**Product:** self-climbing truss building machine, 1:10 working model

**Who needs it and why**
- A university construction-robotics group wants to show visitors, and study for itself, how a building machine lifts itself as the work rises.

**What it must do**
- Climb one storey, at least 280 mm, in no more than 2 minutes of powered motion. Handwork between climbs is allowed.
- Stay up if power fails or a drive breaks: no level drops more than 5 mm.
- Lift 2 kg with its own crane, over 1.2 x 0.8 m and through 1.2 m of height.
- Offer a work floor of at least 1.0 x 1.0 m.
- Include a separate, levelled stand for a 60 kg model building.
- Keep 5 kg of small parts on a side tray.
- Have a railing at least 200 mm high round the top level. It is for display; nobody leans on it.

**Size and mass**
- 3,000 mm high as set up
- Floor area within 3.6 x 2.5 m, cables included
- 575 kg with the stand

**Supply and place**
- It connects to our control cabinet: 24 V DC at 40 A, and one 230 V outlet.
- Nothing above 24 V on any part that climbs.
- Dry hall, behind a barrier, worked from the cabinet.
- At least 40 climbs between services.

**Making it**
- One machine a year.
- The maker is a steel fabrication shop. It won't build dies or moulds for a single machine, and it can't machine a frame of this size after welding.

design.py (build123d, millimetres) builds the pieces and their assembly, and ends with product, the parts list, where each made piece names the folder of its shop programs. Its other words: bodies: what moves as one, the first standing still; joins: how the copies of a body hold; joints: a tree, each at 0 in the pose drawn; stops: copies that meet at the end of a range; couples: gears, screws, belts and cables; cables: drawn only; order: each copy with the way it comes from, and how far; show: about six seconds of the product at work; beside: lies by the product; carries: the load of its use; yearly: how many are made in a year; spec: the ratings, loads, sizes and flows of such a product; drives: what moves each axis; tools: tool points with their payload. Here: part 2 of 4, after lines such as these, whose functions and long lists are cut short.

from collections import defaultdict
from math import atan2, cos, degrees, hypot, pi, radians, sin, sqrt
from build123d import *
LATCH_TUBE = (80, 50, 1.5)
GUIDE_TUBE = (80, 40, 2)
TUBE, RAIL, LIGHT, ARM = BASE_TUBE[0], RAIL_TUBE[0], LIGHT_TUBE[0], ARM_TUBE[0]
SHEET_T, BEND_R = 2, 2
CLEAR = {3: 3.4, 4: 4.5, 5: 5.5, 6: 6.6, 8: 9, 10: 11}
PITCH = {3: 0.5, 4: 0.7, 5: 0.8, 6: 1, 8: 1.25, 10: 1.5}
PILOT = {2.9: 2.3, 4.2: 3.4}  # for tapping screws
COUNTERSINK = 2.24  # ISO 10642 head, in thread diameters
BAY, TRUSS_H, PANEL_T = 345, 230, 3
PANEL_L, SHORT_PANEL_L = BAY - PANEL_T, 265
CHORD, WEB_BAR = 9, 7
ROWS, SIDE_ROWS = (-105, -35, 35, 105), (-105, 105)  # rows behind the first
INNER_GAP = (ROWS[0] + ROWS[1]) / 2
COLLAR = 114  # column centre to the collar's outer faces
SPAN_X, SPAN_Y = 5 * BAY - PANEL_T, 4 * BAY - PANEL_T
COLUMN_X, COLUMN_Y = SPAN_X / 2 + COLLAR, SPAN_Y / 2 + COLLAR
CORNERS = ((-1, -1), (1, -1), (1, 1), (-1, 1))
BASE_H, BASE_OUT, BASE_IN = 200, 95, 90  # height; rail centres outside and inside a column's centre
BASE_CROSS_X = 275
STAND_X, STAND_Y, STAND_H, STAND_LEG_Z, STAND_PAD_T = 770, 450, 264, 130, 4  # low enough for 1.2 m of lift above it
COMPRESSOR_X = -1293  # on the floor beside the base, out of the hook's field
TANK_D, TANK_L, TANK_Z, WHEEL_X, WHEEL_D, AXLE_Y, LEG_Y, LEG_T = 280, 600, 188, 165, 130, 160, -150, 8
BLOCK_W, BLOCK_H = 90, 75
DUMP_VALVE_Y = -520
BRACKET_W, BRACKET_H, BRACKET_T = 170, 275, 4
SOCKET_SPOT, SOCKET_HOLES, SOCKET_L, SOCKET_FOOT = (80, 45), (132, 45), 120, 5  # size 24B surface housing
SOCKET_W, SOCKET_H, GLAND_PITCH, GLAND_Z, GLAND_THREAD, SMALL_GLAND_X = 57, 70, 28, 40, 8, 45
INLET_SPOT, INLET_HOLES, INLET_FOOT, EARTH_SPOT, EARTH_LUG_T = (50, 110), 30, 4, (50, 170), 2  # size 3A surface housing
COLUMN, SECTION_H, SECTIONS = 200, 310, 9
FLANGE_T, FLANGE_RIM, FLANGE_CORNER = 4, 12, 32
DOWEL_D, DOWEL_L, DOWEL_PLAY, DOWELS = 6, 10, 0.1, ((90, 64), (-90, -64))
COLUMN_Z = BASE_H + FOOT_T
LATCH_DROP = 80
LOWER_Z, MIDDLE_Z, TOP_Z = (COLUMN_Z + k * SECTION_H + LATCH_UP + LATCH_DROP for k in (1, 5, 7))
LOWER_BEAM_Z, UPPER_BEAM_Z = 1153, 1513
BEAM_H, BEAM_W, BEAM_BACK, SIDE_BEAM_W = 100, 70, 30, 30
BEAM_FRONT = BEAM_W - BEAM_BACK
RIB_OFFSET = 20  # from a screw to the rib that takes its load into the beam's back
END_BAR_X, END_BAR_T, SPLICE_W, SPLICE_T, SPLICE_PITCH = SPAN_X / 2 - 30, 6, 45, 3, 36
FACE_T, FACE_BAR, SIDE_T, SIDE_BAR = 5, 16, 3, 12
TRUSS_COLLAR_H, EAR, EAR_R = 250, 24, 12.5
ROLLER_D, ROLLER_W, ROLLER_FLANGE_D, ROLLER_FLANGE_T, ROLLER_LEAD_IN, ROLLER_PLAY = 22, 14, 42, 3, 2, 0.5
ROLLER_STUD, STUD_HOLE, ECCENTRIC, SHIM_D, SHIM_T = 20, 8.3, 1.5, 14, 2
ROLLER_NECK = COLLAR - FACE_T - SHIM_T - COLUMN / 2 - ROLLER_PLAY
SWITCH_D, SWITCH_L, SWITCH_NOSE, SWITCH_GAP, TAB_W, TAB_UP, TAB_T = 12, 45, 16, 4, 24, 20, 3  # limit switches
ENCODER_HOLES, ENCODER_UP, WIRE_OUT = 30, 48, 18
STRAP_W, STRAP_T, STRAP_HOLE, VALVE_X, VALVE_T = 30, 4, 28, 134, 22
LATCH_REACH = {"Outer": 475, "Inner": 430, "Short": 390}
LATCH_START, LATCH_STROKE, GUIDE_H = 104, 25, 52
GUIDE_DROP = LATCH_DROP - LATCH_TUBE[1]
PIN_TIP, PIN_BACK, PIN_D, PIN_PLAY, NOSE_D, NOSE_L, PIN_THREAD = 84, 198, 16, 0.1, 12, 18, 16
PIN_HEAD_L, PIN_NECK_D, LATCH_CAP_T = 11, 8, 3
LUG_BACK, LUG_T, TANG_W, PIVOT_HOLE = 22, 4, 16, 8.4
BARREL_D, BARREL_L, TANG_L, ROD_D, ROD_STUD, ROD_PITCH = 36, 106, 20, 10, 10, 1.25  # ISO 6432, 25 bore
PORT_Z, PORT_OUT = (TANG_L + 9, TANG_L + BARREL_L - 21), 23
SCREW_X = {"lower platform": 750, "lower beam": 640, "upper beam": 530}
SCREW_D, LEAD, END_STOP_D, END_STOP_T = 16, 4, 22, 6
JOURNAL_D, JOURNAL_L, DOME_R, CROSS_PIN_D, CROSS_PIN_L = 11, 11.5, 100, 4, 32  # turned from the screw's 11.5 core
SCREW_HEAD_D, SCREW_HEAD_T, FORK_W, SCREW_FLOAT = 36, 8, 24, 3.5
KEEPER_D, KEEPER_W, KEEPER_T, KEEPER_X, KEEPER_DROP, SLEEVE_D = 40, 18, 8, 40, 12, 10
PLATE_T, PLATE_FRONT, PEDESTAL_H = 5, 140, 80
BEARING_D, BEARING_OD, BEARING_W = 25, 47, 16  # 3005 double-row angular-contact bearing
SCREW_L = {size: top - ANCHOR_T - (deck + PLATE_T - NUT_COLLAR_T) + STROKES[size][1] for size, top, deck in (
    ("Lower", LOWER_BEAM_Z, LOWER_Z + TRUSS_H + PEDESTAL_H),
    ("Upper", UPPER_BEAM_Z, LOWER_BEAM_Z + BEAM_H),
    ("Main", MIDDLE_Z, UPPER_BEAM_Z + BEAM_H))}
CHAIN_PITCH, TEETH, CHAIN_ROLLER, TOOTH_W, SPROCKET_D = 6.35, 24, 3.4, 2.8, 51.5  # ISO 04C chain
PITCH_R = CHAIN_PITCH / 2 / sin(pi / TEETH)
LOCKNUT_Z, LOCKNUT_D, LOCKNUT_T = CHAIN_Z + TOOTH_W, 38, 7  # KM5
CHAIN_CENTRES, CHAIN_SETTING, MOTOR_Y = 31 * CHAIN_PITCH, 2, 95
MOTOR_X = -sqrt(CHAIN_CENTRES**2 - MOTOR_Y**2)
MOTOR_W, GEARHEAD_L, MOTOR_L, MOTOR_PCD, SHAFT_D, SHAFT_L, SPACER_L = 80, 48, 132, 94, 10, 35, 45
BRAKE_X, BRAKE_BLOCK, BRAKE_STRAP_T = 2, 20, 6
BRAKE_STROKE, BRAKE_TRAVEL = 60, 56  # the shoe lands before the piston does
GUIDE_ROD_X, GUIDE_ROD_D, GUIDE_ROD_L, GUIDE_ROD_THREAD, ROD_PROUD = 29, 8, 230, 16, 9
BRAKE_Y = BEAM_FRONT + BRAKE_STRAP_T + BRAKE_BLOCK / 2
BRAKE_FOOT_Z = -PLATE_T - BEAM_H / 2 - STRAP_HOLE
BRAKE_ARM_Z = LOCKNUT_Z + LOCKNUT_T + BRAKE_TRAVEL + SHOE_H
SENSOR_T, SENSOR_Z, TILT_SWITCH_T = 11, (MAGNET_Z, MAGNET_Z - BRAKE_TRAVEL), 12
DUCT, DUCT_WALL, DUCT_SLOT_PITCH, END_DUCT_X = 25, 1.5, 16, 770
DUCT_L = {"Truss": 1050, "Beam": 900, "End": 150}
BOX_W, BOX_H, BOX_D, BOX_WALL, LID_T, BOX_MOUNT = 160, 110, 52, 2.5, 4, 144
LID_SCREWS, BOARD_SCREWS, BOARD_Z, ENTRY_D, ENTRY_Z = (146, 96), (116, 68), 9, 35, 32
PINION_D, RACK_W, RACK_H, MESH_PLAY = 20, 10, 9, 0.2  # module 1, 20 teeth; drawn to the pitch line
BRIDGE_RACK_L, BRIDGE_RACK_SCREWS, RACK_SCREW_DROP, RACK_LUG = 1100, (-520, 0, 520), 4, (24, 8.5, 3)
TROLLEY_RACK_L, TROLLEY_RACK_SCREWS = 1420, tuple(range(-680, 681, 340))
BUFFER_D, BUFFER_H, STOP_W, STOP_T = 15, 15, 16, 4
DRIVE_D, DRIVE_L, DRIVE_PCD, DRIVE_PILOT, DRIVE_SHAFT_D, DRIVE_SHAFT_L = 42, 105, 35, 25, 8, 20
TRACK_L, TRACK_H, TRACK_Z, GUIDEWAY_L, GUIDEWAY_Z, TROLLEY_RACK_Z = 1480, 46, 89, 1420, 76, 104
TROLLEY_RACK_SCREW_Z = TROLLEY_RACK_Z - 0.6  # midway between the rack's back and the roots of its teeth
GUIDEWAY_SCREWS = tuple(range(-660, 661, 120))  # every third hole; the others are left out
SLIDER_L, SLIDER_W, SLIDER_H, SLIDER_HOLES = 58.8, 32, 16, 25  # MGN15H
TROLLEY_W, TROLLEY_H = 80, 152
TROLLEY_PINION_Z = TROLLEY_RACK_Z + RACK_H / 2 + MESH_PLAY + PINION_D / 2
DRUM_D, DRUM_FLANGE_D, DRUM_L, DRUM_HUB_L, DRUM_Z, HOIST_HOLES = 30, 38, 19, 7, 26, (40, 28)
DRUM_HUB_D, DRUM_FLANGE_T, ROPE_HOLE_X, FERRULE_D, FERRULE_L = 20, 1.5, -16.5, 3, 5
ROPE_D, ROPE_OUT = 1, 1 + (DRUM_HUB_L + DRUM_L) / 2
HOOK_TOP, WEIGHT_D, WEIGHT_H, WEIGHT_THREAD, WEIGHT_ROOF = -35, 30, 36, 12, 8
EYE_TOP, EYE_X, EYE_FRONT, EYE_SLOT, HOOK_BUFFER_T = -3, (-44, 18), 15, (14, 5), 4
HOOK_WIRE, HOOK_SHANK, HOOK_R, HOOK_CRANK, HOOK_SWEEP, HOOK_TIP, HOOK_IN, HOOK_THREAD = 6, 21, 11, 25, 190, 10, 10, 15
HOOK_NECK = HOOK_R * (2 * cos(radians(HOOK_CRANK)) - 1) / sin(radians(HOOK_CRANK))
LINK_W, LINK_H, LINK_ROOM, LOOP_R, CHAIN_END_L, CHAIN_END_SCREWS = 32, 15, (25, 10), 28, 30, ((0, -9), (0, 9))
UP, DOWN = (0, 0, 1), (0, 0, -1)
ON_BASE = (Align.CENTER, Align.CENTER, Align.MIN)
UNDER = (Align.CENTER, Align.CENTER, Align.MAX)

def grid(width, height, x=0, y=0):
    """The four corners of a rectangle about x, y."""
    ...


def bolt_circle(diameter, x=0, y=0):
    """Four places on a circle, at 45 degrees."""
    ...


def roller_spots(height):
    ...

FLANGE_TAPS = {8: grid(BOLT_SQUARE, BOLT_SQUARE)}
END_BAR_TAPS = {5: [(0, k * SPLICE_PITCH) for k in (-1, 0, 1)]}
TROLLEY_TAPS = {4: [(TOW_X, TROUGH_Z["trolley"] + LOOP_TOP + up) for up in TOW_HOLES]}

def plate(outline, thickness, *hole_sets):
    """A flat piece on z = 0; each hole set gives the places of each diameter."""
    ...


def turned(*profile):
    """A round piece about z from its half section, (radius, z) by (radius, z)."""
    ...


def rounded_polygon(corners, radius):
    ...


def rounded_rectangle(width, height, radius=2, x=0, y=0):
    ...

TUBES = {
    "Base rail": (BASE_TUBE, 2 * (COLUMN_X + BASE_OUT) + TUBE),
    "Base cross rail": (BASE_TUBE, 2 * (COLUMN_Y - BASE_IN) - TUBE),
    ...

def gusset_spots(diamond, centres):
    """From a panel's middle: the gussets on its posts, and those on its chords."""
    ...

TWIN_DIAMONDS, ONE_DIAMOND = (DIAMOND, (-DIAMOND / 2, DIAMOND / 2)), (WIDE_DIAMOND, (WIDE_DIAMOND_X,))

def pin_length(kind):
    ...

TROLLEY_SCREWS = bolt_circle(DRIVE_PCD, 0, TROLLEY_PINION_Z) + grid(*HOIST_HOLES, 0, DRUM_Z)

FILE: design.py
SLIDER_SCREWS = grid(SLIDER_HOLES, SLIDER_HOLES, 0, GUIDEWAY_Z)


def make_trolley_plate():
    holes = {DRIVE_PILOT + 0.4: [(0, TROLLEY_PINION_Z), (0, DRUM_Z)], CLEAR[4]: TROLLEY_SCREWS, CLEAR[3]: SLIDER_SCREWS}
    return plate(rounded_rectangle(TROLLEY_W, TROLLEY_H, 4, y=EYE_TOP + TROLLEY_H / 2), PLATE_T, TROLLEY_TAPS, holes)


def make_rope_eye():
    """Welded under the trolley plate, below the girder. The rope runs through its slot, and the hook's buffer ends the lift against it."""
    left, right = EYE_X
    with BuildSketch() as outline:
        add(rounded_polygon(((left, -EYE_FRONT), (right, -EYE_FRONT), (right, PLATE_T + ROPE_OUT), (left, PLATE_T + ROPE_OUT)), 2))
        SlotOverall(*EYE_SLOT, rotation=90, mode=Mode.SUBTRACT)
    return plate(outline.sketch, PLATE_T)


def make_drum():
    """Takes the rope in two layers with two dead turns; its end is held by a ferrule beside the hub, opposite the set screw."""
    bore, hub, barrel, flange = DRIVE_SHAFT_D / 2, DRUM_HUB_D / 2, DRUM_D / 2, DRUM_FLANGE_D / 2
    with BuildPart() as drum:
        add(turned((bore, 0), (hub, 0), (hub, DRUM_HUB_L), (flange, DRUM_HUB_L), (flange, DRUM_HUB_L + DRUM_FLANGE_T), (barrel, DRUM_HUB_L + DRUM_FLANGE_T),
                   (barrel, DRUM_L - DRUM_FLANGE_T), (flange, DRUM_L - DRUM_FLANGE_T), (flange, DRUM_L), (bore, DRUM_L)))
        with BuildSketch(Plane.YZ):
            with Locations((0, DRUM_HUB_L / 2)):
                Circle(4 / 2)
        extrude(amount=flange, mode=Mode.SUBTRACT)
        with Locations((ROPE_HOLE_X, 0, DRUM_HUB_L + DRUM_FLANGE_T)):
            Hole(1.5 / 2, depth=DRUM_FLANGE_T)
    return drum.part


def make_hook_weight():
    """The rope's ferrule lies under the small hole; the hook screws into the M6 below it."""
    major, core = HOOK_WIRE / 2, (HOOK_WIRE - PITCH[HOOK_WIRE]) / 2
    return turned((1, 0), (WEIGHT_D / 2 - 6, 0), (WEIGHT_D / 2, -6), (WEIGHT_D / 2, 1 - WEIGHT_H), (WEIGHT_D / 2 - 1, -WEIGHT_H), (major, -WEIGHT_H),
                  (major, WEIGHT_THREAD - WEIGHT_H), (core, WEIGHT_THREAD - WEIGHT_H), (core, -WEIGHT_ROOF - 0.6), (1, 0.3 - WEIGHT_ROOF))


def make_hook():
    with BuildLine() as path:
        shank = Line((0, 0), (0, -HOOK_SHANK))
        crank = JernArc(shank @ 1, shank % 1, HOOK_R, HOOK_CRANK)
        neck = Line(crank @ 1, crank @ 1 + (crank % 1) * HOOK_NECK)
        bowl = JernArc(neck @ 1, neck % 1, HOOK_R, -HOOK_SWEEP)
        Line(bowl @ 1, bowl @ 1 + (bowl % 1) * HOOK_TIP)
    with BuildPart() as hook:
        with BuildSketch():
            Circle(HOOK_WIRE / 2)
        sweep(path=Plane.XZ * path.wire())
    return hook.part


# ---------------------------------------------------------------- bought parts

def make_cap_screw(d, length):
    """ISO 4762."""
    head, key = {3: (5.5, 2.5), 4: (7, 3), 5: (8.5, 4), 6: (10, 5), 8: (13, 6)}[d]
    with BuildPart() as screw:
        Cylinder(head / 2, d, align=ON_BASE)
        Cylinder(d / 2, length, align=UNDER)
        with BuildSketch(Plane.XY.offset(d)):
            RegularPolygon(key / 2, 6, major_radius=False)
        extrude(amount=-0.55 * d, mode=Mode.SUBTRACT)
    return screw.part


def make_pan_screw(d, length):
    """ISO 7045."""
    head, height = {3: (5.6, 2.4), 4: (8, 3.1)}[d]
    with BuildPart() as screw:
        add(turned((0, -length), (d / 2, -length), (d / 2, 0), (head / 2, 0), (head / 2, 0.45 * height), (0.3 * head, height), (0, height)))
        with BuildSketch(Plane.XY.offset(height)):
            Rectangle(0.9 * d, 0.2 * d)
            Rectangle(0.2 * d, 0.9 * d)
        extrude(amount=-0.6 * height, mode=Mode.SUBTRACT)
    return screw.part


def make_tapping_screw(d, length):
    return turned((0, -length), (0.1 * d, -length), (d / 2, 0.8 * d - length), (d / 2, 0), (0.95 * d, 0), (0.95 * d, 0.48 * d), (0.62 * d, 0.83 * d), (0, 0.83 * d))


def make_button_screw(length):
    """ISO 7380 M8."""
    with BuildPart() as screw:
        add(turned((0, -length), (4, -length), (4, 0), (7, 0), (7, 0.7), (6.3, 1.8), (3.1, 4.4), (0, 4.4)))
        with BuildSketch(Plane.XY.offset(4.4)):
            RegularPolygon(5 / 2, 6, major_radius=False)
        extrude(amount=-2.6, mode=Mode.SUBTRACT)
    return screw.part


def make_countersunk_screw(length):
    """ISO 10642 M6."""
    head = COUNTERSINK * 6 / 2
    with BuildPart() as screw:
        add(turned((0, -length), (3, -length), (3, 3 - head), (head, 0), (0, 0)))
        with BuildSketch():
            RegularPolygon(4 / 2, 6, major_radius=False)
        extrude(amount=-2.5, mode=Mode.SUBTRACT)
    return screw.part


def make_set_screw():
    with BuildPart() as screw:
        Cylinder(4 / 2, 6, align=UNDER)
        with BuildSketch():
            RegularPolygon(1, 6, major_radius=False)
        extrude(amount=-2, mode=Mode.SUBTRACT)
    return screw.part


NUTS = {4: (7, 3.2), 5: (8, 4.7), 6: (10, 5.2), 8: (13, 6.8), 10: (16, 8.4)}  # across flats, height


def hexagon_nut(d, flats, height):
    with BuildPart() as nut:
        with BuildSketch():
            RegularPolygon(flats / 2, 6, major_radius=False)
        extrude(amount=height)
        Hole(d / 2)
    return nut.part


def make_nut(d):
    """ISO 4032."""
    return hexagon_nut(d, *NUTS[d])


def make_nyloc_nut(d):
    """ISO 7040."""
    flats, height = NUTS[d]
    with BuildPart() as nut:
        add(make_nut(d))
        add(ring(d, 0.85 * flats, 1.35 * height))
    return nut.part


def make_weld_nut():
    """DIN 929 M10."""
    return hexagon_nut(10, 17, 8)


def make_column_nut():
    """DIN 929 M8."""
    return hexagon_nut(8, 14, 6.5)


def make_switch_nut():
    """ISO 4035 M12x1."""
    return hexagon_nut(SWITCH_D, 18, 6)


def make_hook_nut():
    """ISO 4035 M6; it jams the hook in its weight."""
    return hexagon_nut(HOOK_WIRE, 10, 3)


def make_dowel(d, length):
    """ISO 2338."""
    return turned((0, 0), (0.4 * d, 0), (d / 2, 0.1 * d), (d / 2, length - 0.1 * d), (0.4 * d, length), (0, length))


def make_lock_nut():
    with BuildPart() as nut:
        Cylinder(LOCKNUT_D / 2, LOCKNUT_T, align=ON_BASE)
        Hole(BEARING_D / 2)
        with PolarLocations(LOCKNUT_D / 2, 4):
            Box(4, 5, LOCKNUT_T, align=ON_BASE, mode=Mode.SUBTRACT)
    return nut.part


def ring(bore, outside, width):
    return turned((bore / 2, 0), (outside / 2, 0), (outside / 2, width), (bore / 2, width))


def make_bearing_inner():
    return ring(BEARING_D, 35, BEARING_W)


def make_bearing_outer():
    return turned((17.55, 0.3), (20, 0.3), (20, 0), (BEARING_OD / 2, 0), (BEARING_OD / 2, BEARING_W), (20, BEARING_W),
                  (20, BEARING_W - 0.3), (17.55, BEARING_W - 0.3))


def make_roller():
    """Flanged track roller on an eccentric M8 stud; its shoulder lies on z = 0. Stud and turning tyre are drawn as one."""
    tyre, flange, back = ROLLER_D / 2, ROLLER_FLANGE_D / 2, ROLLER_NECK - ROLLER_FLANGE_T
    with BuildPart() as roller:
        Cylinder(8 / 2, ROLLER_STUD, align=UNDER)
        Cylinder(SHIM_D / 2, back, align=ON_BASE)
        with Locations((0, ECCENTRIC)):
            add(turned((0, back), (flange, back), (flange, ROLLER_NECK - ROLLER_LEAD_IN), (flange - ROLLER_LEAD_IN, ROLLER_NECK),
                       (tyre, ROLLER_NECK), (tyre, ROLLER_NECK + ROLLER_W), (0, ROLLER_NECK + ROLLER_W)))
    return roller.part


def make_roller_shim():
    return ring(8.1, SHIM_D, SHIM_T)


def lead_screw(length):
    """The top of its domed journal lies on z = 0."""
    journal, crest = JOURNAL_D / 2 - 0.01, SCREW_D / 2
    rim = (journal, sqrt(DOME_R**2 - journal**2) - DOME_R)
    with BuildPart() as screw:
        with BuildSketch(Plane.XZ):
            with BuildLine():
                TangentArc((0, 0), rim, tangent=(1, 0))
                Polyline(rim, (journal, -JOURNAL_L), (crest, -JOURNAL_L), (crest, 2 - length), (crest - 2, -length), (0, -length), (0, 0))
            make_face()
        revolve(axis=Axis.Z)
        with Locations((0, 0, -length)):
            Cylinder(6 / 2, 14, align=ON_BASE, mode=Mode.SUBTRACT)
        with Locations(Plane.XZ):
            with Locations((0, SCREW_HEAD_T / 2 - JOURNAL_L)):
                Hole(CROSS_PIN_D / 2)
    return screw.part


def make_lower_lead_screw():
    return lead_screw(SCREW_L["Lower"])


def make_upper_lead_screw():
    return lead_screw(SCREW_L["Upper"])


def make_main_lead_screw():
    return lead_screw(SCREW_L["Main"])


def make_lift_motor():
    """The gearhead's face lies on z = 0."""
    with BuildPart() as motor:
        with BuildSketch():
            RectangleRounded(MOTOR_W, MOTOR_W, 6)
        extrude(amount=-GEARHEAD_L)
        with BuildSketch(Plane.XY.offset(-GEARHEAD_L - 1)):
            RectangleRounded(MOTOR_W, MOTOR_W, 6)
        extrude(amount=-8)
        Cylinder(MOTOR_W / 2 - 1, MOTOR_L, align=UNDER)
        chamfer(motor.edges().sort_by(Axis.Z)[0], 4)
        Cylinder(31.6 / 2, 3, align=ON_BASE)
        with Locations((0, 0, 3)):
            Hole(SHAFT_D / 2 + 0.02, depth=23)
        with Locations(*bolt_circle(MOTOR_PCD)):
            Hole(5 / 2, depth=14)
    return motor.part


def flatted_shaft(diameter, inside, length):
    """A gearmotor's output shaft, with its flat toward +x."""
    with BuildPart() as shaft:
        with Locations((0, 0, -inside)):
            Cylinder(diameter / 2 - 0.01, inside + length, align=ON_BASE)
        chamfer(shaft.edges().sort_by(Axis.Z)[-1], 0.5)
        with Locations((diameter / 2 - 1, 0, 5)):
            Box(2, diameter, length, align=(Align.MIN, Align.CENTER, Align.MIN), mode=Mode.SUBTRACT)
    return shaft.part


def make_lift_motor_shaft():
    return flatted_shaft(SHAFT_D, 20, SHAFT_L)


def make_motor_spacer():
    return ring(5.3, SLEEVE_D, SPACER_L)


def make_keeper_spacer():
    return ring(5.3, SLEEVE_D, KEEPER_DROP)


def make_chain():
    """The envelope of the links, with the groove that the teeth run in."""
    with BuildPart() as chain:
        with BuildSketch(Plane.XY.offset(-1.5)):
            SlotCenterToCenter(CHAIN_CENTRES, 2 * PITCH_R + 6)
            SlotCenterToCenter(CHAIN_CENTRES, 2 * PITCH_R - 6, mode=Mode.SUBTRACT)
        extrude(amount=TOOTH_W + 3)
        with BuildSketch(Plane.XY.offset(-0.2)):
            SlotCenterToCenter(CHAIN_CENTRES, SPROCKET_D + 0.2)
        extrude(amount=TOOTH_W + 0.4, mode=Mode.SUBTRACT)
    return chain.part


def make_brake_cylinder():
    """Stands on its cross hole at z = 0."""
    with BuildPart() as cylinder:
        Box(BRAKE_BLOCK, BRAKE_BLOCK, 24)
        Cylinder(BRAKE_BLOCK / 2 - 0.2, 118, align=ON_BASE)
        Cylinder(16 / 2, 130, align=ON_BASE)
        with Locations((0, 0, 130)):
            Hole(6.1 / 2, depth=BRAKE_STROKE + 40)
        with Locations(Plane.XZ):
            Hole(CLEAR[5] / 2)
    return cylinder.part


BRAKE_ROD_L = BRAKE_ARM_Z + PLATE_T + ROD_PROUD - BRAKE_FOOT_Z - 90


def make_brake_rod():
    with BuildPart() as rod:
        Cylinder(6 / 2, BRAKE_ROD_L, align=ON_BASE)
        with BuildSketch(Plane.XY.offset(BRAKE_ROD_L - PLATE_T - ROD_PROUD)):
            RegularPolygon(10 / 2, 6, major_radius=False)
        extrude(amount=-5)
    return rod.part


def make_latch_cylinder():
    """The cross hole of its tang lies on z = 0; swivel elbows and reed switches face +x."""
    front = TANG_L + BARREL_L
    with BuildPart() as cylinder:
        add(turned((0, TANG_L), (BARREL_D / 2, TANG_L), (BARREL_D / 2, TANG_L + 18), (BARREL_D / 2 - 1, TANG_L + 18), (BARREL_D / 2 - 1, front - 30),
                   (BARREL_D / 2, front - 30), (BARREL_D / 2, front - 12), (11, front - 12), (11, front), (0, front)))
        with Locations((0, 0, TANG_L)):
            Box(20, TANG_W, TANG_L + 10, align=UNDER)
        with Locations(Plane.XZ):
            Hole(8.1 / 2)
        with Locations((0, 0, front)):
            Hole(ROD_D / 2 + 0.05, depth=LATCH_STROKE + 40)
        with BuildSketch(Plane.YZ.offset(PORT_OUT + 5)):
            with Locations(*[(0, z) for z in PORT_Z]):
                RegularPolygon(5, 6, major_radius=False)
        extrude(amount=-14)
        with Locations((BARREL_D / 2, 0, TANG_L + 34), (BARREL_D / 2, 0, TANG_L + 34 + LATCH_STROKE)):
            Box(10, 7, 20)
    return cylinder.part


ROD_END = PIN_BACK - LUG_BACK


def make_latch_rod():
    """Piston rod with its floating joint, drawn extended in the cylinder's coordinates."""
    with BuildPart() as rod:
        add(turned((0, TANG_L + BARREL_L - 40), (ROD_D / 2, TANG_L + BARREL_L - 40), (ROD_D / 2, ROD_END + ROD_STUD), (0, ROD_END + ROD_STUD)))
        with BuildSketch(Plane.XY.offset(ROD_END)):
            RegularPolygon(22 / 2, 6, major_radius=False)
        extrude(amount=-25)
    return rod.part


def spool_valve(outlets, inlet_side):
    """The spool body lies on z = 0, along y: outlets toward +x, the inlet and the silencers toward -x."""
    with BuildPart() as valve:
        Box(35, 76, VALVE_T, align=ON_BASE)
        with Locations((0, -STRAP_HOLE), (0, STRAP_HOLE)):
            Hole(CLEAR[3] / 2)
        for ports, out in ((outlets, 28), (inlet_side, -28)):
            with BuildSketch(Plane.YZ):
                with Locations(*[(y, VALVE_T / 2) for y in ports]):
                    RegularPolygon(7, 6, major_radius=False)
            extrude(amount=out)
    return valve.part


def make_valve():
    return spool_valve((-11, 11), (-18, 0, 18))


def make_dump_valve():
    return spool_valve((0,), (-18, 0))


def make_valve_coil():
    with BuildPart() as coil:
        Box(28, 48, VALVE_T - 2, align=(Align.CENTER, Align.MIN, Align.MIN))
        with Locations((0, 32, VALVE_T - 2)):
            Box(22, 24, 22, align=ON_BASE)
    return coil.part


def make_encoder():
    """Its foot lies on z = 0 with the screw holes on the x axis; the wire leaves toward +y."""
    with BuildPart() as encoder:
        with Locations((0, -8)):
            Box(48, ENCODER_UP, 3, align=(Align.CENTER, Align.MIN, Align.MIN))
        with BuildSketch():
            with Locations((0, ENCODER_UP)):
                RectangleRounded(50, 50, 10)
        extrude(amount=30)
        with Locations((0, ENCODER_UP)):
            Cylinder(38 / 2, 62, align=ON_BASE)
        with Locations((0, ENCODER_UP + 30, WIRE_OUT)):
            Box(8, 12, 8)
        with Locations((-ENCODER_HOLES / 2, 0), (ENCODER_HOLES / 2, 0)):
            Hole(CLEAR[4] / 2)
    return encoder.part


def make_sensor():
    return plate(rounded_rectangle(34, 16), SENSOR_T, {CLEAR[4]: [(0, 0)]})


def make_magnet():
    return turned((0, 0), (3, 0), (3, 3), (0, 3))


def make_tilt_switch():
    return plate(rounded_rectangle(STRAP_HOLE + 10, 16, x=STRAP_HOLE / 2), TILT_SWITCH_T, {CLEAR[3]: [(0, 0), (STRAP_HOLE, 0)]})


def make_limit_switch():
    """Its sensing face lies on z = 0."""
    return turned((0, 0), (SWITCH_D / 2, 0), (SWITCH_D / 2, SWITCH_L), (0, SWITCH_L))


def make_junction_box():
    with BuildPart() as box:
        with BuildSketch():
            RectangleRounded(BOX_W, BOX_H, 4)
        extrude(amount=BOX_D)
        with BuildSketch(Plane.XY.offset(BOX_WALL)):
            Rectangle(BOX_W - 2 * BOX_WALL, BOX_H - 2 * BOX_WALL)
            with Locations(*grid(*LID_SCREWS)):
                Rectangle(10, 10, mode=Mode.SUBTRACT)
        extrude(amount=BOX_D, mode=Mode.SUBTRACT)
        with Locations(*[(x, y, BOARD_Z) for x, y in grid(*BOARD_SCREWS)]):
            Box(7, 7, BOARD_Z - 1, align=UNDER)
            Hole(3 / 2, depth=6.5)
        with Locations(*[(x, y, BOX_D) for x, y in grid(*LID_SCREWS)]):
            Hole(4 / 2, depth=12)
        with Locations((-BOX_MOUNT / 2, 0), (BOX_MOUNT / 2, 0)):
            Hole(CLEAR[3] / 2)
        with Locations(Plane.YZ):
            with Locations((0, ENTRY_Z)):
                Hole(ENTRY_D / 2)
    return box.part


def make_grommet():
    """The membrane that grips each lead is left out."""
    bore, seat = ENTRY_D / 2 - 2, ENTRY_D / 2
    return turned((bore, -BOX_WALL - 2), (seat - 0.5, -BOX_WALL - 2), (seat + 0.8, -BOX_WALL), (seat, -BOX_WALL),
                  (seat, 0), (seat + 2, 0), (seat + 2, 4), (seat - 1, 8), (bore, 8))


def make_box_lid():
    return plate(rounded_rectangle(BOX_W, BOX_H, 4), LID_T, {CLEAR[4]: grid(*LID_SCREWS)})


def duct(length):
    """Slotted wiring duct along x, standing on z = 0."""
    with BuildPart() as piece:
        Box(length, DUCT, DUCT, align=ON_BASE)
        with Locations((0, 0, DUCT / 2)):
            Box(length, DUCT - 2 * DUCT_WALL, DUCT - 2 * DUCT_WALL, mode=Mode.SUBTRACT)
        with BuildSketch(Plane.XZ):
            with Locations((0, DUCT / 2 + 1)):
                with GridLocations(DUCT_SLOT_PITCH, 0, length // DUCT_SLOT_PITCH - 1, 1):
                    Rectangle(6, 14)
        extrude(amount=DUCT, both=True, mode=Mode.SUBTRACT)
    return piece.part


def make_truss_duct():
    return duct(DUCT_L["Truss"])


def make_beam_duct():
    return duct(DUCT_L["Beam"])


def make_end_duct():
    return duct(DUCT_L["End"])


TRUNK_ENTRIES = [((k // 2 - 0.5) * GLAND_PITCH, GLAND_Z + (k % 2 - 0.5) * GLAND_PITCH) for k in range(4)]


def make_socket():
    """Tapped in its -x end for a gland on each trunk, and in its +y side for that of the dump valve's lead."""
    with BuildPart() as socket:
        Box(144, SOCKET_W, SOCKET_FOOT, align=ON_BASE)
        Box(SOCKET_L, SOCKET_W, SOCKET_H, align=ON_BASE)
        with Locations(*grid(*SOCKET_HOLES)):
            Hole(CLEAR[5] / 2)
        with BuildSketch(Plane.YZ.offset(-SOCKET_L / 2)):
            with Locations(*TRUNK_ENTRIES):
                Circle(20 / 2)
        extrude(amount=3 * GLAND_THREAD, mode=Mode.SUBTRACT)
        with BuildSketch(Plane.XZ.offset(-SOCKET_W / 2)):
            with Locations((SMALL_GLAND_X, GLAND_Z)):
                Circle(12 / 2)
        extrude(amount=3 * GLAND_THREAD, mode=Mode.SUBTRACT)
    return socket.part


def make_gland(d, flats, bore):
    """Its thread points to -z."""
    with BuildPart() as gland:
        with BuildSketch():
            RegularPolygon(flats / 2, 6, major_radius=False)
        extrude(amount=5)
        Cylinder(flats / 2 - 0.5, 24, align=ON_BASE)
        chamfer(gland.edges().sort_by(Axis.Z)[-1], 3)
        Cylinder(d / 2, GLAND_THREAD, align=UNDER)
        Hole(bore / 2)
    return gland.part


def make_mains_inlet():
    with BuildPart() as inlet:
        Box(INLET_HOLES + 10, 12, INLET_FOOT, align=ON_BASE)
        Box(23, 42, 28, align=ON_BASE)
        with Locations((-INLET_HOLES / 2, 0), (INLET_HOLES / 2, 0)):
            Hole(CLEAR[3] / 2)
    return inlet.part


def make_earth_lug():
    """Ring terminal on its toothed washer; the barrel points to -y."""
    with BuildPart() as lug:
        add(ring(4.3, 9, EARTH_LUG_T))
        with Locations((0, -4.2)):
            Box(4, 11, 4, align=(Align.CENTER, Align.MAX, Align.MIN))
    return lug.part


FOOT_STUD_L = STAND_LEG_Z - BLOCK_H + 20


def make_levelling_foot():
    return turned((0, 0), (28, 0), (28, 6), (10, 20), (10, 34), (5, 34), (5, FOOT_STUD_L), (0, FOOT_STUD_L))


def make_foot_block():
    with BuildPart() as block:
        Box(BLOCK_W, BLOCK_W, BLOCK_H, align=ON_BASE)
        chamfer(block.edges().filter_by(Axis.Z), 3)
    return block.part


def make_receiver():
    """Air receiver along y with its handle, saddle, front leg and axle; its wheels stand on z = 0."""
    with BuildPart() as receiver:
        with Locations((0, 0, TANK_Z)):
            Cylinder(TANK_D / 2, TANK_L, rotation=(90, 0, 0))
        fillet(receiver.edges().filter_by(GeomType.CIRCLE), 110)
        with BuildLine(Plane.XZ.offset(180)):
            FilletPolyline((-112, TANK_Z + 50), (-112, TANK_Z + 290), (112, TANK_Z + 290), (112, TANK_Z + 50), radius=45)
        with BuildSketch(Plane.XY.offset(TANK_Z + 50)):
            with Locations((-112, -180)):
                Circle(11)
        sweep()
        with Locations((0, 60, TANK_Z + 120)):
            Box(130, 260, 40, align=ON_BASE)
        with Locations((0, -150, TANK_Z + 130)):
            Cylinder(11, 40, align=ON_BASE)
        with Locations((0, LEG_Y)):
            Box(2 * WHEEL_X + 30, 40, LEG_T, align=ON_BASE)
            Box(90, 40, 62, align=ON_BASE)
        with Locations((0, AXLE_Y, WHEEL_D / 2)):
            Box(2 * WHEEL_X - 36, 16, 16)
    return receiver.part


def make_pump():
    """Oil-free pump: a motor along y with two finned heads."""
    with BuildPart() as pump:
        Box(110, 220, 20, align=ON_BASE)
        with Locations((0, 0, 60)):
            Cylinder(52, 250, rotation=(90, 0, 0))
        with Locations((0, -85, 70), (0, 85, 70)):
            Box(150, 56, 66, align=ON_BASE)
            with GridLocations(18, 0, 9, 1):
                Box(5, 72, 72, align=ON_BASE)
    return pump.part


def make_pressure_switch():
    with BuildPart() as switch:
        Box(130, 26, 26, align=ON_BASE)
        with Locations((-35, 15, 26)):
            Box(60, 56, 60, align=ON_BASE)
        with Locations((35, 0, 44)):
            Cylinder(22, 22, rotation=(90, 0, 0))
    return switch.part


def make_compressor_wheel():
    with BuildPart() as wheel:
        Cylinder(WHEEL_D / 2, 36)
        chamfer(wheel.edges().filter_by(GeomType.CIRCLE), 6)
    return wheel.part


def make_buffer():
    return turned((0, -STOP_T), (2, -STOP_T), (2, 0), (BUFFER_D / 2, 0), (BUFFER_D / 2, BUFFER_H), (0, BUFFER_H))


def make_travel_motor():
    with BuildPart() as motor:
        Cylinder(DRIVE_D / 2, 42, align=UNDER)
        Cylinder(DRIVE_D / 2 - 2, DRIVE_L, align=UNDER)
        Cylinder(DRIVE_PILOT / 2, 2, align=ON_BASE)
        with Locations((0, 0, 2)):
            Hole(DRIVE_SHAFT_D / 2 + 0.02, depth=17)
        with Locations(*bolt_circle(DRIVE_PCD)):
            Hole(4 / 2, depth=8)
    return motor.part


def make_travel_motor_shaft():
    return flatted_shaft(DRIVE_SHAFT_D, 15, DRIVE_SHAFT_L)


def make_hoist_motor():
    with BuildPart() as motor:
        Box(60, 40, 36, align=UNDER)
        with BuildSketch(Plane.YZ):
            with Locations((0, -19)):
                Circle(31 / 2)
        extrude(amount=100)
        Cylinder(DRIVE_PILOT / 2, 2, align=ON_BASE)
        with Locations((0, 0, 2)):
            Hole(DRIVE_SHAFT_D / 2 + 0.02, depth=17)
        with Locations(*grid(*HOIST_HOLES)):
            Hole(4 / 2, depth=8)
    return motor.part


def make_hoist_motor_shaft():
    return flatted_shaft(DRIVE_SHAFT_D, 15, DRIVE_SHAFT_L)


PINION_HUB_L = 8


def make_pinion():
    """The hub has an M4 set screw along +x."""
    with BuildPart() as pinion:
        Cylinder(17 / 2, PINION_HUB_L, align=ON_BASE)
        with Locations((0, 0, PINION_HUB_L)):
            Cylinder(PINION_D / 2, RACK_W - 1, align=ON_BASE)
        Hole(DRIVE_SHAFT_D / 2)
        with BuildSketch(Plane.YZ):
            with Locations((0, PINION_HUB_L / 2)):
                Circle(4 / 2)
        extrude(amount=PINION_D, mode=Mode.SUBTRACT)
    return pinion.part


def make_bridge_rack():
    """Its back lies on z = 0 along x; tapped M3 from side to side."""
    with BuildPart() as bar:
        Box(BRIDGE_RACK_L, RACK_W, RACK_H, align=ON_BASE)
        with Locations(Plane.XZ):
            with Locations(*[(x, RACK_SCREW_DROP) for x in BRIDGE_RACK_SCREWS]):
                Hole(3 / 2)
    return bar.part

def make_trolley_rack():
    """Lies on its side on z = 0 along x, counterbored from the other side."""
    with BuildPart() as bar:
        Box(TROLLEY_RACK_L, RACK_H, RACK_W, align=ON_BASE)
        with Locations(*[(x, TROLLEY_RACK_SCREW_Z - TROLLEY_RACK_Z, RACK_W) for x in TROLLEY_RACK_SCREWS]):
            CounterBoreHole(CLEAR[3] / 2, 3, RACK_W - 4)
    return bar.part


def make_chain_end():
    """End bracket of an energy chain, along x on z = 0; the leads are tied to it."""
    with BuildPart() as bracket:
        Box(CHAIN_END_L, LINK_W, LINK_H, align=ON_BASE)
        with Locations((0, 0, LINK_H)):
            Box(CHAIN_END_L, *LINK_ROOM, align=UNDER, mode=Mode.SUBTRACT)
        with Locations(*CHAIN_END_SCREWS):
            Hole(PILOT[2.9] / 2)
    return bracket.part


def make_ferrule():
    return ring(ROPE_D, FERRULE_D, FERRULE_L)


def make_hook_buffer():
    return ring(3, 18, HOOK_BUFFER_T)


def make_guideway():
    with BuildPart() as rail:
        Box(GUIDEWAY_L, 15, 10, align=ON_BASE)
        with Locations(*[(x, 0, 10) for x in GUIDEWAY_SCREWS]):
            CounterBoreHole(3.5 / 2, 3, 4.5)
    return rail.part


def make_slider():
    with BuildPart() as slider:
        with Locations((0, 0, SLIDER_H)):
            Box(SLIDER_L, SLIDER_W, 12, align=UNDER)
            with Locations(*grid(SLIDER_HOLES, SLIDER_HOLES)):
                Hole(3 / 2, depth=4)
        Box(SLIDER_L, 15.06, 10.03, align=ON_BASE, mode=Mode.SUBTRACT)
    return slider.part


# ---------------------------------------------------------------- putting it together

# Every thread on a drive, latch or brake that has no nyloc or jam nut is set with thread-locking compound.
places, bodies = defaultdict(list), defaultdict(list, frame=[])
joins, joints, stops, couples, drives, cables, free_standing = [], [], [], [], [], [], []
latches, brakes, resting, walls = defaultdict(list), defaultdict(list), {}, {}


def facing(origin, z_dir, x_dir=None):
    return Location(Plane(origin=origin, x_dir=x_dir, z_dir=z_dir))


def upright(thickness):
    """Stands a flat piece up, centred on y = 0."""
    return Pos(0, thickness / 2, 0) * Rot(90, 0, 0)


def point(at, x=0, y=0, z=0):
    return [round(v, 3) for v in (at * Pos(x, y, z)).position]


def heading(at, x=0, y=0, z=1):
    return [round(v, 6) for v in (at * Pos(x, y, z)).position - at.position]


def corner_name(i, j):
    return f"{'front' if j < 0 else 'rear'} {'left' if i < 0 else 'right'}"


def copy_of(piece, at, body):
    """Places one more copy of a piece and gives its name."""
    places[piece].append(at)
    bodies[body].append(name := f"{piece}-{len(places[piece])}")
    return name


def join(kind, copy, *others):
    joins.extend([copy, other, kind] for other in others)


def joint(name, kind, on, at, axis, **words):
    """A joint and the body that it moves, which has the joint's name unless one is given."""
    joints.append({"name": name, "type": kind, "on": on, "moves": name, "at": list(at), "axis": list(axis), **words})
    return name


class Bench:
    """Steps of assembly on one body."""

    def __init__(self, body):
        self.body, self.steps = body, []

    def step(self, copies, way=UP, travel=40, **words):
        self.steps.append({"put": list(copies), **(words or {"from": list(way), "travel": travel})})
        return copies

    def put_all(self, piece, ats, way=UP, travel=40, body=None, **words):
        return self.step([copy_of(piece, at, body or self.body) for at in ats], way, travel, **words)

    def put(self, piece, at, way=UP, travel=40, body=None, **words):
        return self.put_all(piece, [at], way, travel, body, **words)[0]

    def weld(self, piece, at, to, way=UP, travel=40):
        """MIG fillet welds to the copies named."""
        join("weld", copy := self.put(piece, at, way, travel), *to)
        return copy

    def screw(self, piece, at, spots=((0, 0),), z=0, travel=20, body=None):
        """Screws along the -z of a place, at spots in its plane."""
        return self.put_all(piece, [at * Pos(x, y, z) for x, y in spots], heading(at), travel, body)

    def mount(self, name, other, way=UP, travel=40, **words):
        self.steps.append({"group": name, "steps": other.steps})
        self.step([f"@{name}"], way, travel, **words)


def build_base(shop):
    """Two tiers of tube with posts between them, and a foot plate for each column. With the first sections on, it is the jig for all five rings."""
    bench, rails = Bench("frame"), {}
    inner_y, outer_y = COLUMN_Y - BASE_IN, COLUMN_Y + BASE_OUT
    side_xs = [i * x for i in (-1, 1) for x in (COLUMN_X + BASE_OUT, COLUMN_X - BASE_IN)]
    middle_xs = [-BASE_CROSS_X, BASE_CROSS_X]
    posts, left_ties = defaultdict(list), []

    def rail(y, z, to):
        rails[y] = bench.weld("Base rail", facing((-TUBES["Base rail"][1] / 2, y, z), (1, 0, 0), UP), to + posts[y])

    for z, tie_xs in ((TUBE / 2, []), (BASE_H - TUBE / 2, middle_xs)):
        rail(-inner_y, z, [])
        cross = [bench.weld("Base cross rail", facing((x, TUBE / 2 - inner_y, z), (0, 1, 0), UP), [rails[-inner_y]]) for x in tie_xs + side_xs]
        rail(inner_y, z, cross)
        for j in (1, -1):
            ties = [bench.weld("Base tie", facing((x, j * (inner_y + TUBE / 2), z), (0, j, 0), UP), [rails[j * inner_y]]) for x in side_xs + tie_xs]
            rail(j * outer_y, z, ties)
        left_ties.append(ties[0])
        if not tie_xs:
            for y in rails:
                posts[y] = [bench.weld("Base post", Pos(x, y, TUBE), [rails[y]]) for x in side_xs + middle_xs * (abs(y) == outer_y)]
            left_ties.append(bench.weld("Base post", Pos(side_xs[0], -COLUMN_Y, TUBE), ties[:1]))
    join("weld", *left_ties[1:])
    for i, j in CORNERS:
        bench.weld("Foot plate", Pos(i * COLUMN_X, j * COLUMN_Y, BASE_H), [rails[j * inner_y], rails[j * outer_y]])
    bench.weld("Socket bracket", BRACKET_AT, left_ties, (-1, 0, 0))
    weld_strap(bench, DUMP_VALVE_AT, cross[1:2])
    shop.steps += bench.steps
    shop.put("Socket", SOCKET_AT, heading(SOCKET_AT))
    shop.screw("Screw M5x16", SOCKET_AT, grid(*SOCKET_HOLES), SOCKET_FOOT)
    shop.screw("Nyloc nut M5", BRACKET_AT, grid(*SOCKET_HOLES, *SOCKET_SPOT), BRACKET_T)
    for at in GLANDS_AT:
        shop.put("Trunk gland", at, heading(at))
    shop.step([copy_of("Dump valve", DUMP_VALVE_AT, "frame"), copy_of("Dump valve coil", DUMP_VALVE_AT * Pos(0, 38, 1), "frame")], heading(DUMP_VALVE_AT))
    shop.screw("Screw M3x25", DUMP_VALVE_AT, [(0, -STRAP_HOLE), (0, STRAP_HOLE)], VALVE_T, 30)
    shop.put("Mains inlet", INLET_AT, heading(INLET_AT))
    shop.screw("Screw M3x8", INLET_AT, [(i * INLET_HOLES / 2, 0) for i in (-1, 1)], INLET_FOOT)
    shop.put("Earth lug", EARTH_AT, heading(EARTH_AT))
    shop.screw("Pan screw M4x6", EARTH_AT, z=EARTH_LUG_T)
    shop.put("Small gland", SMALL_GLAND_AT)

    at = Pos(COMPRESSOR_X, 0, 0)
    wheels = [copy_of("Compressor wheel", at * Pos(i * WHEEL_X, AXLE_Y, WHEEL_D / 2) * Rot(0, 90, 0), "frame") for i in (-1, 1)]
    receiver = copy_of("Receiver", at, "frame")
    free_standing.extend(shop.step([receiver, copy_of("Pump", at * Pos(0, 60, TANK_Z + 160), "frame"),
                                    copy_of("Pressure switch", at * Pos(0, -150, TANK_Z + 170), "frame"), *wheels], travel=300))


BRACKET_AT = facing((-COLUMN_X - BASE_OUT - TUBE / 2, -COLUMN_Y, 0), (0, 1, 0), (-1, 0, 0))
SOCKET_AT, INLET_AT, EARTH_AT = (BRACKET_AT * Pos(x, y, 0) * Rot(0, 180, 0) for x, y in (SOCKET_SPOT, INLET_SPOT, EARTH_SPOT))
GLANDS_AT = [SOCKET_AT * facing((-SOCKET_L / 2, y, z), (-1, 0, 0), UP) for y, z in TRUNK_ENTRIES]
SMALL_GLAND_AT = SOCKET_AT * facing((SMALL_GLAND_X, SOCKET_W / 2, GLAND_Z), (0, 1, 0))
DUMP_VALVE_AT = facing((BASE_CROSS_X + TUBE / 2 + STRAP_T, DUMP_VALVE_Y, BASE_H - TUBE / 2), (1, 0, 0), UP)


def build_stand(shop):
    """The stand for the model building, on levelling feet and rubber blocks; it stands free inside the base."""
    bench, first = Bench("frame"), len(bodies["frame"])
    z, nut_z = STAND_H - TUBE / 2, STAND_LEG_Z - STAND_PAD_T - 8
    rail_at = {j: facing((-STAND_X - TUBE / 2, j * STAND_Y, z), (1, 0, 0), UP) for j in (-1, 1)}
    rails = {-1: bench.put("Stand rail", rail_at[-1])}
    cross = [bench.weld("Stand cross rail", facing((i * STAND_X, TUBE / 2 - STAND_Y, z), (0, 1, 0), UP), [rails[-1]]) for i in (-1, 1)]
    rails[1] = bench.weld("Stand rail", rail_at[1], cross)
    for i, j in CORNERS:
        leg = bench.weld("Stand leg", Pos(i * STAND_X, j * STAND_Y, STAND_LEG_Z), [rails[j]], DOWN)
        pad = bench.weld("Stand pad", Pos(i * STAND_X, j * STAND_Y, STAND_LEG_Z - STAND_PAD_T), [leg], DOWN)
        bench.weld("Weld nut", Pos(i * STAND_X, j * STAND_Y, nut_z), [pad], DOWN)
    for x, y in grid(2 * STAND_X, 2 * STAND_Y):
        foot = Bench("frame")
        stud = foot.put("Levelling foot", Pos(x, y, BLOCK_H))
        foot.put("Nut M10", facing((x, y, nut_z), DOWN))
        join("glue", foot.put("Foot block", Pos(x, y, 0), DOWN), stud)
        bench.mount(f"{corner_name(x, y)} foot", foot, DOWN)
    shop.mount("stand", bench, travel=600)
    free_standing.extend(bodies["frame"][first:])


def build_columns(shop):
    """Each section is welded head down in a jig, and its corner seams are ground flush for the rollers.

    Two dowels set it true on the one below. A long 5 mm key reaches each screw straight down through the weld nut above it.
    """
    for k in range(SECTIONS):
        for i, j in CORNERS:
            at, bench = Pos(i * COLUMN_X, j * COLUMN_Y, COLUMN_Z + k * SECTION_H), Bench("frame")
            head = at * Pos(0, 0, SECTION_H - FLANGE_T)
            top = bench.put("Column flange", head)
            join("weld", top, *bench.screw("Column nut", head * Rot(180, 0, 0), FLANGE_TAPS[8]))
            first = bench.weld("Column half", at, [top], DOWN)
            second = bench.weld("Column half", at * Rot(0, 0, 180), [top, first], (-1, 0, 0), COLUMN)
            bench.weld("Column flange", at * Rot(0, 0, 90), [first, second], DOWN)
            if k < SECTIONS - 1:
                for dowel in bench.put_all("Column dowel", [head * Pos(x, y, 0) for x, y in DOWELS]):
                    join("press", dowel, top)
            shop.mount(f"{corner_name(i, j)} section {k + 1}", bench)
            for x, y in FLANGE_TAPS[8]:
                shop.put(f"Button screw M8x{16 if k else 12}", at * Pos(x, y, FLANGE_T), path=[[0, 0, 25], [-x, -y, 0], [0, 0, SECTION_H + 40]])
            walls[i, j, k, 1], walls[i, j, k, -1] = first, second


class Level(Bench):
    """A ring round the four columns.

    It is welded up on the base, its collars clamped on gauge blocks round the first column sections, and so takes over the
    columns' own spacing. The rollers' eccentrics (1.5 each way along x) and shims (2 each way along y) take up the shrinkage.
    """

    def __init__(self, body, z, kind):
        super().__init__(body)
        self.z, self.kind = z, kind
        self.height = {"Truss": TRUSS_COLLAR_H, "Beam": BEAM_H}[kind]
        self.faces, self.sides, self.spans, self.frames, self.wings, self.latch_beams = {}, {}, {}, {}, {}, {}
        self.joint_plates, self.latch_caps, self.latch_guides, self.pads = {}, {}, {}, {}
        self.fittings = []  # what goes on once the ring is welded and painted

    def face_at(self, i, j, side):
        """The outer surface of a collar's front (side -1) or back (+1): z out of it, y up."""
        return facing((i * COLUMN_X, j * COLUMN_Y + side * COLLAR, self.z), (0, side, 0), (-side, 0, 0))

    def collar(self, i, j):
        bench = Bench(self.body)
        front = bench.put(f"{self.kind} collar face", self.face_at(i, j, -1) * Pos(0, 0, -FACE_T))
        for side in (-1, 1):
            at = facing((i * COLUMN_X + side * (COLLAR - SIDE_T), j * COLUMN_Y, self.z), (side, 0, 0), (0, side, 0))
            self.sides[i, j, side] = bench.weld(f"{self.kind} collar side", at, [front], (0, 1, 0))
        back = bench.weld(f"{self.kind} collar face", self.face_at(i, j, 1) * Pos(0, 0, -FACE_T), [self.sides[i, j, -1], self.sides[i, j, 1]], (0, 1, 0))
        self.faces[i, j, -1], self.faces[i, j, 1] = front, back
        self.mount(f"{self.body} {corner_name(i, j)} collar", bench, travel=320)

    def girder(self, name, start, bays, rows):
        """Rows of panels along the x of start, with a spacer frame at each joint. The joints are pegged and welded, and don't come apart."""
        bench, panels, frames = Bench(self.body), [], []
        for k, (piece, turn) in enumerate(bays):
            frame_at = start * Pos((k + 1) * BAY - PANEL_T / 2, 0, 0) * Rot(0, 0, 90) * upright(PANEL_T)
            if k == 0:
                frames.append(bench.put("Spacer frame", frame_at))
            ats = [start * Pos(k * BAY + PANEL_L / 2, row, 0) * Rot(0, 0, turn) * upright(PANEL_T) for row in rows]
            panels.append([bench.weld(piece, at, frames[-1:], heading(start, 1 if k else -1, 0, 0)) for at in ats])
            if 0 < k < len(bays) - 1:
                frames.append(bench.weld("Spacer frame", frame_at, panels[-1], heading(start, 1, 0, 0)))
        self.mount(f"{self.body} {name}", bench, travel=320)
        return panels, frames

    def span(self, i, j, piece):
        """The girder or beam at the front or back (i = 0), or at a side (j = 0); its copies, bay by bay."""
        if self.kind == "Beam":
            at = Pos(i * (COLUMN_X - SIDE_BEAM_W / 2), j * (COLUMN_Y - BEAM_BACK), self.z) * Rot(0, 0, degrees(atan2(j, i)) - 90)
            self.spans[i, j] = [[self.put("Side beam" if i else piece, at, travel=160)]]
            return
        start = Pos(i * COLUMN_X, -SPAN_Y / 2, self.z) * Rot(0, 0, 90) if i else Pos(-SPAN_X / 2, j * COLUMN_Y, self.z)
        bays = [("Truss panel", 0)] * 4 if i else [(piece, 180), *[("Truss panel", 0)] * 3, (piece, 0)]
        name = {(0, -1): "front", (1, 0): "right", (0, 1): "rear", (-1, 0): "left"}[i, j]
        self.spans[i, j], self.frames[i, j] = self.girder(f"{name} girder", start, bays, SIDE_ROWS if i else ROWS)
        panels = self.spans[i, j]
        brace, pair = ("Side sway brace", slice(0, 2)) if i else ("Sway brace", slice(1 - j, 3 - j))
        self.joint_plates[i, j] = [self.weld("Joint plate", start * Pos((k + 1) * BAY - PANEL_T / 2, 0, TRUSS_H), [frame]) for k, frame in enumerate(self.frames[i, j])]
        for k, bay in enumerate(panels):
            middle = start * Pos(k * BAY + PANEL_L / 2, 0, 0)
            self.weld(brace, middle * Pos(0, j * INNER_GAP, TRUSS_H - (CHORD + PANEL_T) / 2), bay[pair], DOWN, TRUSS_H)
            if j and self.z == MIDDLE_Z:
                self.gussets(middle * Pos(0, j * (ROWS[3] + (PANEL_T + SHEET_T) / 2), TRUSS_H / 2), *bays[k], bay[min(-j, 0)], j)

    def gussets(self, at, piece, turn, panel, j):
        """Raised plates on the outer row of the girders that carry the crane."""
        for gusset, spots in zip(("Post gusset", "Chord gusset"), gusset_spots(*(TWIN_DIAMONDS if piece == "Truss panel" else ONE_DIAMOND))):
            join("weld", panel, *self.put_all(gusset, [at * Rot(0, 0, turn) * Pos(x, 0, z) * upright(SHEET_T) for x, z in spots], (0, j, 0), 10))

    def ring(self, piece):
        for corner, side in zip(CORNERS, ((0, -1), (1, 0), (0, 1), (-1, 0))):
            self.collar(*corner)
            self.span(*side, piece)
        for i, j in CORNERS:
            join("weld", self.faces[i, j, -j], *self.spans[i, 0][min(-j, 0)])
            if self.kind == "Truss":
                join("weld", self.sides[i, j, -i], *self.end_bay(i, j))
            else:
                self.splice(i, j)

    def splice(self, i, j):
        """A drive beam's end is screwed between two plates of its collar."""
        for side, out in ((j, BEAM_FRONT), (-j, BEAM_BACK)):
            at = facing((i * END_BAR_X, j * COLUMN_Y + side * out, self.z + BEAM_H / 2), (0, side, 0), (i, 0, 0))
            self.weld("Beam end bar", at, self.end_bay(i, j), heading(at))
            self.weld("Splice plate", at * Pos(0, 0, END_BAR_T), [self.sides[i, j, -i]], heading(at, -1, 0, 1))
            self.fittings.append((Bench.screw, "Screw M5x8", at, END_BAR_TAPS[5], END_BAR_T + SPLICE_T))

    def end_bay(self, i, j):
        """The panels, or the beam, that meet a collar along x."""
        return self.spans[0, j][min(-i, 0)]

    def cantilevers(self, piece):
        for i, j in CORNERS:
            start = Pos(i * (COLUMN_X + COLLAR), j * COLUMN_Y, self.z) * Rot(0, 0, 90 - 90 * i)
            panels, frames = self.girder(f"{corner_name(i, j)} wing", start, [(piece, 0)], [i * j * row for row in ROWS])
            self.wings[i, j], self.frames[i, j] = panels[0], frames[0]
            join("weld", self.sides[i, j, i], *panels[0])

    def finish(self):
        for side in (-1, 1):
            faces = [self.face_at(i, j, side) for i, j in CORNERS]
            for up in (-1, 1):
                seats = [face * Pos(x, y, -FACE_T) * Rot(0, 180, 90 - 90 * up) for face in faces for x, y in roller_spots(self.height) if y * up > 0]
                path = [[0, -side * (ROLLER_STUD + 5), 0], [0, 0, up * 200]]
                self.put_all("Roller shim", seats, path=path)
                self.put_all("Roller", [at * Pos(0, 0, SHIM_T) for at in seats], path=path)
            for face in faces:
                self.screw("Nyloc nut M8", face, roller_spots(self.height))
        for fit, *details in self.fittings:
            fit(self, *details)


def latch_at(level, i, j, side):
    """On the column's centre at the pin's height: x along the latch, away from the column."""
    return Pos(i * COLUMN_X, j * COLUMN_Y, level.z - LATCH_DROP) * Rot(0, 0, 90 - 90 * side)


def latch_sites(level):
    inner = "Short" if level.z == MIDDLE_Z else "Inner"
    return [(i, j, side, "Outer" if side == i else inner) for i, j in CORNERS for side in (-1, 1)]


def weld_latches(level):
    for i, j, side, kind in latch_sites(level):
        at = latch_at(level, i, j, side)
        above = level.wings.get((i, j), []) if kind == "Outer" else level.end_bay(i, j)
        beam_at = at * facing((LATCH_START + LATCH_CAP_T, 0, GUIDE_DROP + LATCH_TUBE[1] / 2), (1, 0, 0), (0, 1, 0))
        bench = Bench(level.body)
        beam = bench.put(f"{kind} latch beam", beam_at)
        cap = bench.weld("Latch cap", beam_at * Pos(0, 0, -LATCH_CAP_T), [beam], (-side, 0, 0))
        guide = bench.weld("Latch guide", at * facing((LATCH_START + GUIDE_TUBE[0] / 2, 0, GUIDE_DROP), DOWN, (1, 0, 0)), [beam, cap], DOWN)
        bench.weld("Latch lug", at * Pos(LATCH_REACH[kind] - LUG_BACK, -j * side * (TANG_W + LUG_T) / 2, 0) * upright(LUG_T), [beam], DOWN)
        if level.z == LOWER_Z and kind == "Inner":
            level.pads[i, j, side] = bench.weld("Stop pad", Pos(i * SCREW_X[level.body], j * COLUMN_Y, level.z), [beam])
        level.mount(f"{level.body} {corner_name(i, j)} {kind.lower()} latch beam", bench, DOWN)
        join("weld", beam, level.sides[i, j, side], *above[1:3])
        level.latch_beams[i, j, side], level.latch_caps[i, j, side], level.latch_guides[i, j, side] = beam, cap, guide


def cylinder_at(level, i, j, side, kind):
    return latch_at(level, i, j, side) * facing((LATCH_REACH[kind] - LUG_BACK, 0, 0), (-1, 0, 0), DOWN)


def fit_latches(shop, level):
    """The platform hangs at its seats. Each pin goes into its guide's bare bore, where its head can be lifted over the seat.

    The bush then slides on behind it and is set with retaining compound. Without air or power a pin stays where it is.
    """
    bench = Bench(level.body)
    for i, j, side, kind in latch_sites(level):
        at, mount = latch_at(level, i, j, side), cylinder_at(level, i, j, side, kind)
        name = f"{level.body.split()[0]} {corner_name(i, j)} {'outer' if side == i else 'inner'} latch"
        wall = walls[i, j, (level.z - COLUMN_Z) // SECTION_H, side]
        joint(name, "slide", level.body, point(at, LATCH_START + GUIDE_TUBE[0] / 2), (side, 0, 0), range=[0, LATCH_STROKE])
        pin = bench.put(f"{kind} latch pin", at * facing((PIN_TIP, 0, 0), (1, 0, 0)), body=name, path=[[0, 0, 2.5], [side * 106, 0, 0], [0, j * 200, 0]])
        bush = bench.put("Latch bush", at * facing((LATCH_START + GUIDE_TUBE[0], 0, 0), (-1, 0, 0)), path=[[side * pin_length(kind), 0, 0], [0, j * 200, 0]])
        join("glue", bush, level.latch_guides[i, j, side])
        unit = bench.step([copy_of("Latch cylinder", mount, level.body), copy_of("Latch rod", mount, name)], path=[[side * (ROD_STUD + 0.5), 0, 0], [0, 0, -50], [0, j * 300, 0]])
        bench.screw("Screw M8x30", facing(point(mount), (0, j, 0)), z=TANG_W / 2, travel=150)
        bench.put("Nyloc nut M8", facing(point(mount), (0, -j, 0)) * Pos(0, 0, TANG_W / 2 + LUG_T), path=[[0, -j * 12, 0], [0, 0, -50], [0, j * 300, 0]])
        drives.append({"joint": name, "by": unit, "rated": 185, "peak": 205, "speed": 100})  # 25 bore pulling at 0.5 MPa
        stops.append({"joint": name, "at": LATCH_STROKE, "between": unit})
        latches[level.body].append(name)
        resting.setdefault(level.body, [pin, wall])
    shop.steps += bench.steps


def jack_at(level, i, j):
    """On the screw's axis, on top of the drive plate."""
    deck = TRUSS_H + PEDESTAL_H if level.kind == "Truss" else BEAM_H
    return Pos(i * SCREW_X[level.body], j * COLUMN_Y, level.z + deck + PLATE_T)


def handed(i, j, thickness):
    """Lays a flat piece on z = 0 with its x toward i and its y toward j, turned over where that takes it."""
    return facing((0, 0, thickness * (i * j < 0)), (0, 0, i * j), (i, 0, 0))


def weld_strap(level, at, to):
    """at lies on the strap's outer face."""
    level.weld("Strap", at * Pos(0, 0, -STRAP_T), to, heading(at))


def weld_rib(level, i, j, x):
    at = Pos(i * x, j * (COLUMN_Y - BEAM_BACK + SHEET_T), level.z + SHEET_T) * Rot(0, 0, 90 * j) * upright(SHEET_T)
    level.weld("Beam rib", at, level.end_bay(i, j), (0, j, 0), BEAM_W + 10)


def weld_jacks(level):
    for i, j in CORNERS:
        at, seats = jack_at(level, i, j), level.end_bay(i, j)
        if level.kind == "Truss":
            foot = at * Pos(0, 0, -PLATE_T - PEDESTAL_H)
            seats = [level.weld("Pedestal", foot, seats[1:3]), level.weld("Motor post", foot * Pos(-i * 200, j * ROWS[2], 0), [seats[2 if j > 0 else 1]])]
        else:
            weld_rib(level, i, j, SCREW_X[level.body] - RIB_OFFSET)
        level.weld("Brake strap", at * facing((i * BRAKE_X, j * BEAM_FRONT, -PLATE_T - BEAM_H / 2), (0, j, 0), (-j, 0, 0)), seats[:1], (0, j, 0))
        deck = level.weld("Drive plate", at * Pos(0, 0, -PLATE_T) * handed(i, j, PLATE_T), seats)
        level.weld("Rod guide", at * Pos(i * GUIDE_ROD_X, j * BRAKE_Y, 0), [deck])
        level.fittings += [(fit_jack, i, j), (fit_encoder, i, j)]


# The level that carries a stage's nuts: the axis, its screws, and the level that it lifts with its height
STAGES = {
    "lower platform": ("lower beam lift", "Lower", "lower beam", LOWER_BEAM_Z),
    "lower beam": ("upper beam lift", "Upper", "upper beam", UPPER_BEAM_Z),
    "upper beam": ("main lift", "Main", "middle platform", MIDDLE_Z),
}
LIFTS = [stage[0] for stage in STAGES.values()]
lift_motors = defaultdict(list)


def fit_set_screw(bench, hub_at, z, flat, body):
    bench.screw("Set screw", hub_at * facing((flat + 6, 0, z), (1, 0, 0)), travel=8, body=body)


def fit_sensor(level, piece, screw, at, thickness):
    level.put(piece, at, heading(at))
    level.screw(screw, at, z=thickness)


def motor_at(level, i, j):
    """The gearhead's face: under the plate on the beams, on spacers over it on the lower platform."""
    at = jack_at(level, i, j) * Pos(i * MOTOR_X, j * MOTOR_Y, 0)
    return at * Pos(0, 0, SPACER_L) * Rot(180, 0, 0) if level.kind == "Truss" else at * Pos(0, 0, -PLATE_T)
